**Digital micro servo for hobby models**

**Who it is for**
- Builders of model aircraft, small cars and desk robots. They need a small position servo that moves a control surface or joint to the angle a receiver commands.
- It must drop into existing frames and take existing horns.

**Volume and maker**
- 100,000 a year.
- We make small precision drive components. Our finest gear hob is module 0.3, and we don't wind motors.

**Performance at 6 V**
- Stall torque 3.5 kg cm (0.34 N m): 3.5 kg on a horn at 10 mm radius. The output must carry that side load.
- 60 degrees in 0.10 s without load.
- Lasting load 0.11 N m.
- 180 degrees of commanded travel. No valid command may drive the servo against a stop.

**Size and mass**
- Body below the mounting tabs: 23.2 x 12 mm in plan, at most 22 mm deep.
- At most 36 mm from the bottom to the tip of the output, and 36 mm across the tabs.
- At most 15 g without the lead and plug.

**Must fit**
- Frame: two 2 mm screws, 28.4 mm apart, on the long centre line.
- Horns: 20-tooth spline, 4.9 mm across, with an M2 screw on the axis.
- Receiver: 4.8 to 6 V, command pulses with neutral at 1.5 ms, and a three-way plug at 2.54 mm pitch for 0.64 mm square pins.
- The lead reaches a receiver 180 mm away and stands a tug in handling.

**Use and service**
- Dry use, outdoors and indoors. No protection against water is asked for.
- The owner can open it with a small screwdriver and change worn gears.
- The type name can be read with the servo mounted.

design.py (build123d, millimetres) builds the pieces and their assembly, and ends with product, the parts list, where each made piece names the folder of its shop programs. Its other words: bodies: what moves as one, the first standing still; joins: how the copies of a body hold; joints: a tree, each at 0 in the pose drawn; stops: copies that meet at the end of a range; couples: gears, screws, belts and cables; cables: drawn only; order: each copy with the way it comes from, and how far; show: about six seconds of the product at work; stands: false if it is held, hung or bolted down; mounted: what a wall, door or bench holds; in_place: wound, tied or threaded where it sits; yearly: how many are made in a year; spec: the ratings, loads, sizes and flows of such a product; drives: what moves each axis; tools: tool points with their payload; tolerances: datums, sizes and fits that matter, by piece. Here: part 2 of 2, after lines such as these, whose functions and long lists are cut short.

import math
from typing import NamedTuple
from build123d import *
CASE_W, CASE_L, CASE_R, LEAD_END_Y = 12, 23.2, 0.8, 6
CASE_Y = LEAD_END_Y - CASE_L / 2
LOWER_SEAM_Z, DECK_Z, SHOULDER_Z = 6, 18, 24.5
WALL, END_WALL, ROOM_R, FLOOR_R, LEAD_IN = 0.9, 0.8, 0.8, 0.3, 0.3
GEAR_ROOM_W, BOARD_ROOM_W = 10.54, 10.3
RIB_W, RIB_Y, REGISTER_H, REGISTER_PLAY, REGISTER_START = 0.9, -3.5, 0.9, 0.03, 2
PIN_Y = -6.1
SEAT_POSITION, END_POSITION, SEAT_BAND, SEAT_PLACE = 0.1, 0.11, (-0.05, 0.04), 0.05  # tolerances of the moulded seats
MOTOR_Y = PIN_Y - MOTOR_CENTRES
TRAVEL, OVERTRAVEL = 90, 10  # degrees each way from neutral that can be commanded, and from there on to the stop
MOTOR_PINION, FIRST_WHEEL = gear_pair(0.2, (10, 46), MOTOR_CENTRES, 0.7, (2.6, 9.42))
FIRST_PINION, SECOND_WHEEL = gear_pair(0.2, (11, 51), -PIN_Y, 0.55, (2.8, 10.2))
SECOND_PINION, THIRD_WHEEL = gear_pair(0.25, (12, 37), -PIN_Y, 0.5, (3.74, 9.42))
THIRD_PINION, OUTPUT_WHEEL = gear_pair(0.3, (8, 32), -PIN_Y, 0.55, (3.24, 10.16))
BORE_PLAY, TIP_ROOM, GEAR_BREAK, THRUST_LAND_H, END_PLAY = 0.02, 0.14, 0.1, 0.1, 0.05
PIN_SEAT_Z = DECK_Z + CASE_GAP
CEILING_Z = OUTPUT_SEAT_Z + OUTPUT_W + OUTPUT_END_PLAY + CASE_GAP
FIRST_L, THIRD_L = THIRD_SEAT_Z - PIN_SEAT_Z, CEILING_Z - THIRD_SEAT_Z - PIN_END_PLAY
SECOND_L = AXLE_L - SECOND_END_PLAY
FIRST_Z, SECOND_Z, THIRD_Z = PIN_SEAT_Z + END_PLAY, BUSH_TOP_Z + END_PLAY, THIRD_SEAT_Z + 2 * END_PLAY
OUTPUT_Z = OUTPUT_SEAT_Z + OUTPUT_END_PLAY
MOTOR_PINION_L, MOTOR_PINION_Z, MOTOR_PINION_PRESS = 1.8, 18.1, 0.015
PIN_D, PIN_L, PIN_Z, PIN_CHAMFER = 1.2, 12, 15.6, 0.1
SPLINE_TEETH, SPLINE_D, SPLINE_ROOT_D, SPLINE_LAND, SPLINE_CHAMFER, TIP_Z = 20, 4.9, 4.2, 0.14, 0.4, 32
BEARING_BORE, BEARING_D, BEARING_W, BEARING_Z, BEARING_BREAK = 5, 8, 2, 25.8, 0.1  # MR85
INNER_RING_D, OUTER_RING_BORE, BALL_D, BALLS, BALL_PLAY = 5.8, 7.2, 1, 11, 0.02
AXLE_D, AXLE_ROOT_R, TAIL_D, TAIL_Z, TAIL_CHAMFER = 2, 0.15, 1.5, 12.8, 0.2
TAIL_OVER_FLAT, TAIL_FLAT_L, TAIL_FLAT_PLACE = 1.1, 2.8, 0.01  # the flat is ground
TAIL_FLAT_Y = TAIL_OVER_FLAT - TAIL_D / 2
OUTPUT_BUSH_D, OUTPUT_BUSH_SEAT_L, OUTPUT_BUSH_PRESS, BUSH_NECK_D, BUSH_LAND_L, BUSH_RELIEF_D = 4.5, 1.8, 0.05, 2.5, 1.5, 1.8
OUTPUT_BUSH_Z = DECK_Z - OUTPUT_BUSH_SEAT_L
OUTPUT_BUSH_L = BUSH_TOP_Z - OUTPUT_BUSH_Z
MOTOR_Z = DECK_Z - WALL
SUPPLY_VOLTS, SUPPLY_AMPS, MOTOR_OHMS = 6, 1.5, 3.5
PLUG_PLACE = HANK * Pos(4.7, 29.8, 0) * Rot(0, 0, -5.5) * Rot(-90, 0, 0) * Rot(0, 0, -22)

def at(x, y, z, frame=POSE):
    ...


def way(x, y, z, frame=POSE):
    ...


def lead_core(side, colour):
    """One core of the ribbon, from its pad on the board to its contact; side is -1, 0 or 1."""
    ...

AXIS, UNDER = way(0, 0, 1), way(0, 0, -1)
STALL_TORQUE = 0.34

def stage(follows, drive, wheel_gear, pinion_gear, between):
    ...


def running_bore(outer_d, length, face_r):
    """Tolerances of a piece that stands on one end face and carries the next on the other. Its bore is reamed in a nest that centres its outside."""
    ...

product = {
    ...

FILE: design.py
    # The gear pin is captive. The output slides in its ball bearing: a push on the spline goes through the bush into the deck,
    # and a pull through the ball bearing into the top cover.
    "joins": [
        ["Potentiometer-1", "Middle case-1", "glue"],
        ["Motor-1", "Middle case-1", "glue"],
        ["Control board-1", "Motor end cap-1", "solder"],
        ["Control board-1", "Potentiometer-1", "solder"],
        ["Motor pinion-1", "Motor rotor-1", "press"],
        ["Output bush-1", "Middle case-1", "press"],
        ["Bearing outer ring-1", "Top cover-1", "press"],
        ["Potentiometer rotor-1", "Output gear-1", "press"],  # only the sprung acetal flat grips; it goes on and off with about 3 N
        ["Label-1", "Top cover-1", "glue"],
        *[[f"Plug contact-{n}", "Plug housing-1", "snap"] for n in (1, 2, 3)],
    ],
    "joints": [
        {"name": "output", "type": "hinge", "on": "case", "moves": "output", "at": at(0, 0, BEARING_Z), "axis": AXIS, "range": [-TRAVEL, TRAVEL]},
        {"name": "third gear", "type": "hinge", "on": "case", "moves": "third gear", "at": at(0, PIN_Y, THIRD_Z), "axis": AXIS},
        {"name": "second gear", "type": "hinge", "on": "case", "moves": "second gear", "at": at(0, 0, SECOND_Z), "axis": AXIS},
        {"name": "first gear", "type": "hinge", "on": "case", "moves": "first gear", "at": at(0, PIN_Y, FIRST_Z), "axis": AXIS},
        {"name": "rotor", "type": "hinge", "on": "case", "moves": "rotor", "at": at(0, MOTOR_Y, MOTOR_Z), "axis": AXIS},
    ],
    "stops": [{"joint": "output", "at": end, "between": ["Output gear-1", "Top cover-1"]} for end in (-TRAVEL - OVERTRAVEL, TRAVEL + OVERTRAVEL)],
    "couples": [
        stage("third gear", "output", OUTPUT_WHEEL, THIRD_PINION, ["Third gear-1", "Output gear-1"]),
        stage("second gear", "third gear", THIRD_WHEEL, SECOND_PINION, ["Second gear-1", "Third gear-1"]),
        stage("first gear", "second gear", SECOND_WHEEL, FIRST_PINION, ["First gear-1", "Second gear-1"]),
        stage("rotor", "first gear", FIRST_WHEEL, MOTOR_PINION, ["Motor pinion-1", "First gear-1"]),
    ],
    # Peak is the stall torque at 6 V, rated a third of it, and the speed is without load.
    "drives": [{"joint": "output", "by": ["Motor-1", "Motor rotor-1"], "rated": 0.11, "peak": STALL_TORQUE, "speed": 600, "brake": False}],
    # The 3.5 kg hang on a horn, 10 mm from the axis, and stall the servo; no horn is fitted, so they stand on the spline's tip
    "tools": [{"on": "Output gear-1", "at": at(0, 0, TIP_Z), "payload_kg": 3.5}],
    # Supply: 4.8 to 6 V, 1.5 A, from the receiver through the red and brown cores to the board's pads.
    # Logic: 3.3 V, 5 mA, from the board's regulator, for the controller and the potentiometer.
    # Motor: the board's interlocked H-bridge of four MOSFETs, which drives, coasts or brakes, with the current limited to 1.5 A; the two tags are soldered into the board.
    # Potentiometer: the controller's analogue input; its three legs are soldered into the board.
    # Command: pulses on the orange core, 1.5 ms at neutral. There is no holding brake, fuse or stop button; the user cuts the supply.
    # The controller's program is loaded through the board's test pad and is no part of this design
    "cables": [lead_core(-1, "#f7941d plastic"), lead_core(0, "#e5231b plastic"), lead_core(1, "#6b2d24 plastic")],
    "order": [
        {"put": ["Middle case-1"]},
        {"put": ["Output bush-1"], "from": AXIS, "travel": 4},
        {"put": ["Gear pin-1"], "from": AXIS, "travel": 5},
        {"put": ["Potentiometer-1", "Potentiometer rotor-1"], "from": UNDER, "travel": 14},
        # The pinion is pressed on with the shaft's far end on an anvil between the tags, so that commutator and end cap take no load.
        {"group": "motor", "steps": [{"put": ["Motor-1", "Motor end cap-1", "Motor rotor-1"]}, {"put": ["Motor pinion-1"], "from": AXIS, "travel": 4}]},
        {"put": ["@motor"], "from": UNDER, "travel": 18},
        {"put": ["Control board-1"], "from": UNDER, "travel": 5},
        {"put": ["First gear-1"], "from": AXIS, "travel": 11},
        # The second gear is laid on the bush, and the output is threaded through it after the third gear is on.
        {"put": ["Second gear-1"], "from": AXIS, "travel": 11},
        {"put": ["Third gear-1"], "from": AXIS, "travel": 9},
        # The potentiometer is set to its middle, and the output gear goes in with its lug toward the lead end.
        {"put": ["Output gear-1"], "from": AXIS, "travel": 16},
        # Teeth and journals get 0.05 g of lithium-soap PAO grease, NLGI 1 with MoS2, and the lead is soldered on; neither is a piece
        {"group": "cover", "steps": [{"put": ["Top cover-1"]}, {"put": ["Bearing inner ring-1", "Bearing outer ring-1"], "from": UNDER, "travel": 11}]},
        {"put": ["@cover"], "from": AXIS, "travel": 16},
        {"put": ["Bottom cover-1"], "from": UNDER, "travel": 6},
        {"put": [f"Case screw-{n}" for n in (1, 2, 3, 4)], "from": UNDER, "travel": 23},
        {"put": ["Label-1"], "from": AXIS, "travel": 9},
        {"group": "plug", "steps": [{"put": ["Plug housing-1"]}, {"put": [f"Plug contact-{n}" for n in (1, 2, 3)], "from": way(0, 0, -1, PLUG_PLACE), "travel": 15}]},
        {"put": ["@plug"], "from": way(0, 0, 1, PLUG_PLACE), "travel": 10},
        {"put": ["Twist tie-1"], "in_place": "tied"},
    ],
    "show": [
        {"move": {"output": 60}, "seconds": 1},
        {"move": {"output": -60}, "seconds": 1.4},
        {"move": {"output": TRAVEL}, "seconds": 1.4},
        {"move": {"output": -TRAVEL}, "seconds": 1.4},
        {"move": {"output": 0}, "seconds": 1},
    ],
    "tolerances": {
        "Middle case": {"datums": [[0, RIB_Y, DECK_Z], [0, PIN_Y, MOTOR_Z]], "features": [
            {"at": [0, PIN_Y, MOTOR_Z], "size": SEAT_BAND},
            {"at": [0, 0, MOTOR_Z], "size": SEAT_BAND, "position": SEAT_POSITION},
            {"at": [0, MOTOR_Y, DECK_Z - LEAD_IN], "size": SEAT_BAND, "position": END_POSITION},
            {"at": [0, GEAR_ROOM_W / 2 - REGISTER_PLAY, DECK_Z + LEAD_IN], "position": END_POSITION},
            {"at": [PIN_D, PIN_Y, PIN_SEAT_Z], "place": SEAT_PLACE},
            {"at": [BUSH_RELIEF_D, 0, OUTPUT_BUSH_Z], "place": SEAT_PLACE}]},
        "Top cover": {"datums": [[(CASE_W + GEAR_ROOM_W) / 4, CASE_Y, DECK_Z], [0, 0, BEARING_Z + BEARING_W / 2]], "features": [
            {"at": [0, 0, BEARING_Z + BEARING_W / 2], "size": SEAT_BAND},
            {"at": [0, PIN_Y, BEARING_Z], "size": SEAT_BAND, "position": SEAT_POSITION},
            {"at": [PIN_D, PIN_Y, CEILING_Z], "place": SEAT_PLACE},
            {"at": [(BEARING_D + OUTER_RING_BORE) / 4, 0, BEARING_Z + BEARING_W], "place": SEAT_PLACE}]},
        "Output gear": {"features": [{"at": [0, TAIL_FLAT_Y, TAIL_Z - OUTPUT_Z + TAIL_FLAT_L / 2], "place": TAIL_FLAT_PLACE}]},
        "Output bush": running_bore(OUTPUT_BUSH_D, OUTPUT_BUSH_L, (BUSH_RELIEF_D + BUSH_NECK_D) / 4),
        "Third gear": running_bore(THIRD_WHEEL.tip_d, THIRD_L, PIN_D / 2 + 2 * GEAR_BREAK),
        "Second gear": running_bore(SECOND_WHEEL.tip_d, SECOND_L, AXLE_D / 2 + 2 * GEAR_BREAK),
        "First gear": running_bore(FIRST_WHEEL.tip_d, FIRST_L, PIN_D / 2 + 2 * GEAR_BREAK),
        "Motor pinion": {"features": [{"at": [0, 0, MOTOR_PINION_L / 2], "size": "H6"}]},
    },
    # In use the two tabs are screwed to a frame.
    "stands": False,
    "mounted": ["Top cover-1"],
    "spec": {
        "grams": 13, "volts": SUPPLY_VOLTS,
        "mates": [["Output gear-1", "M2"]],
        "loads": [{"joint": "output", "newton_metres": STALL_TORQUE}],
    },
}
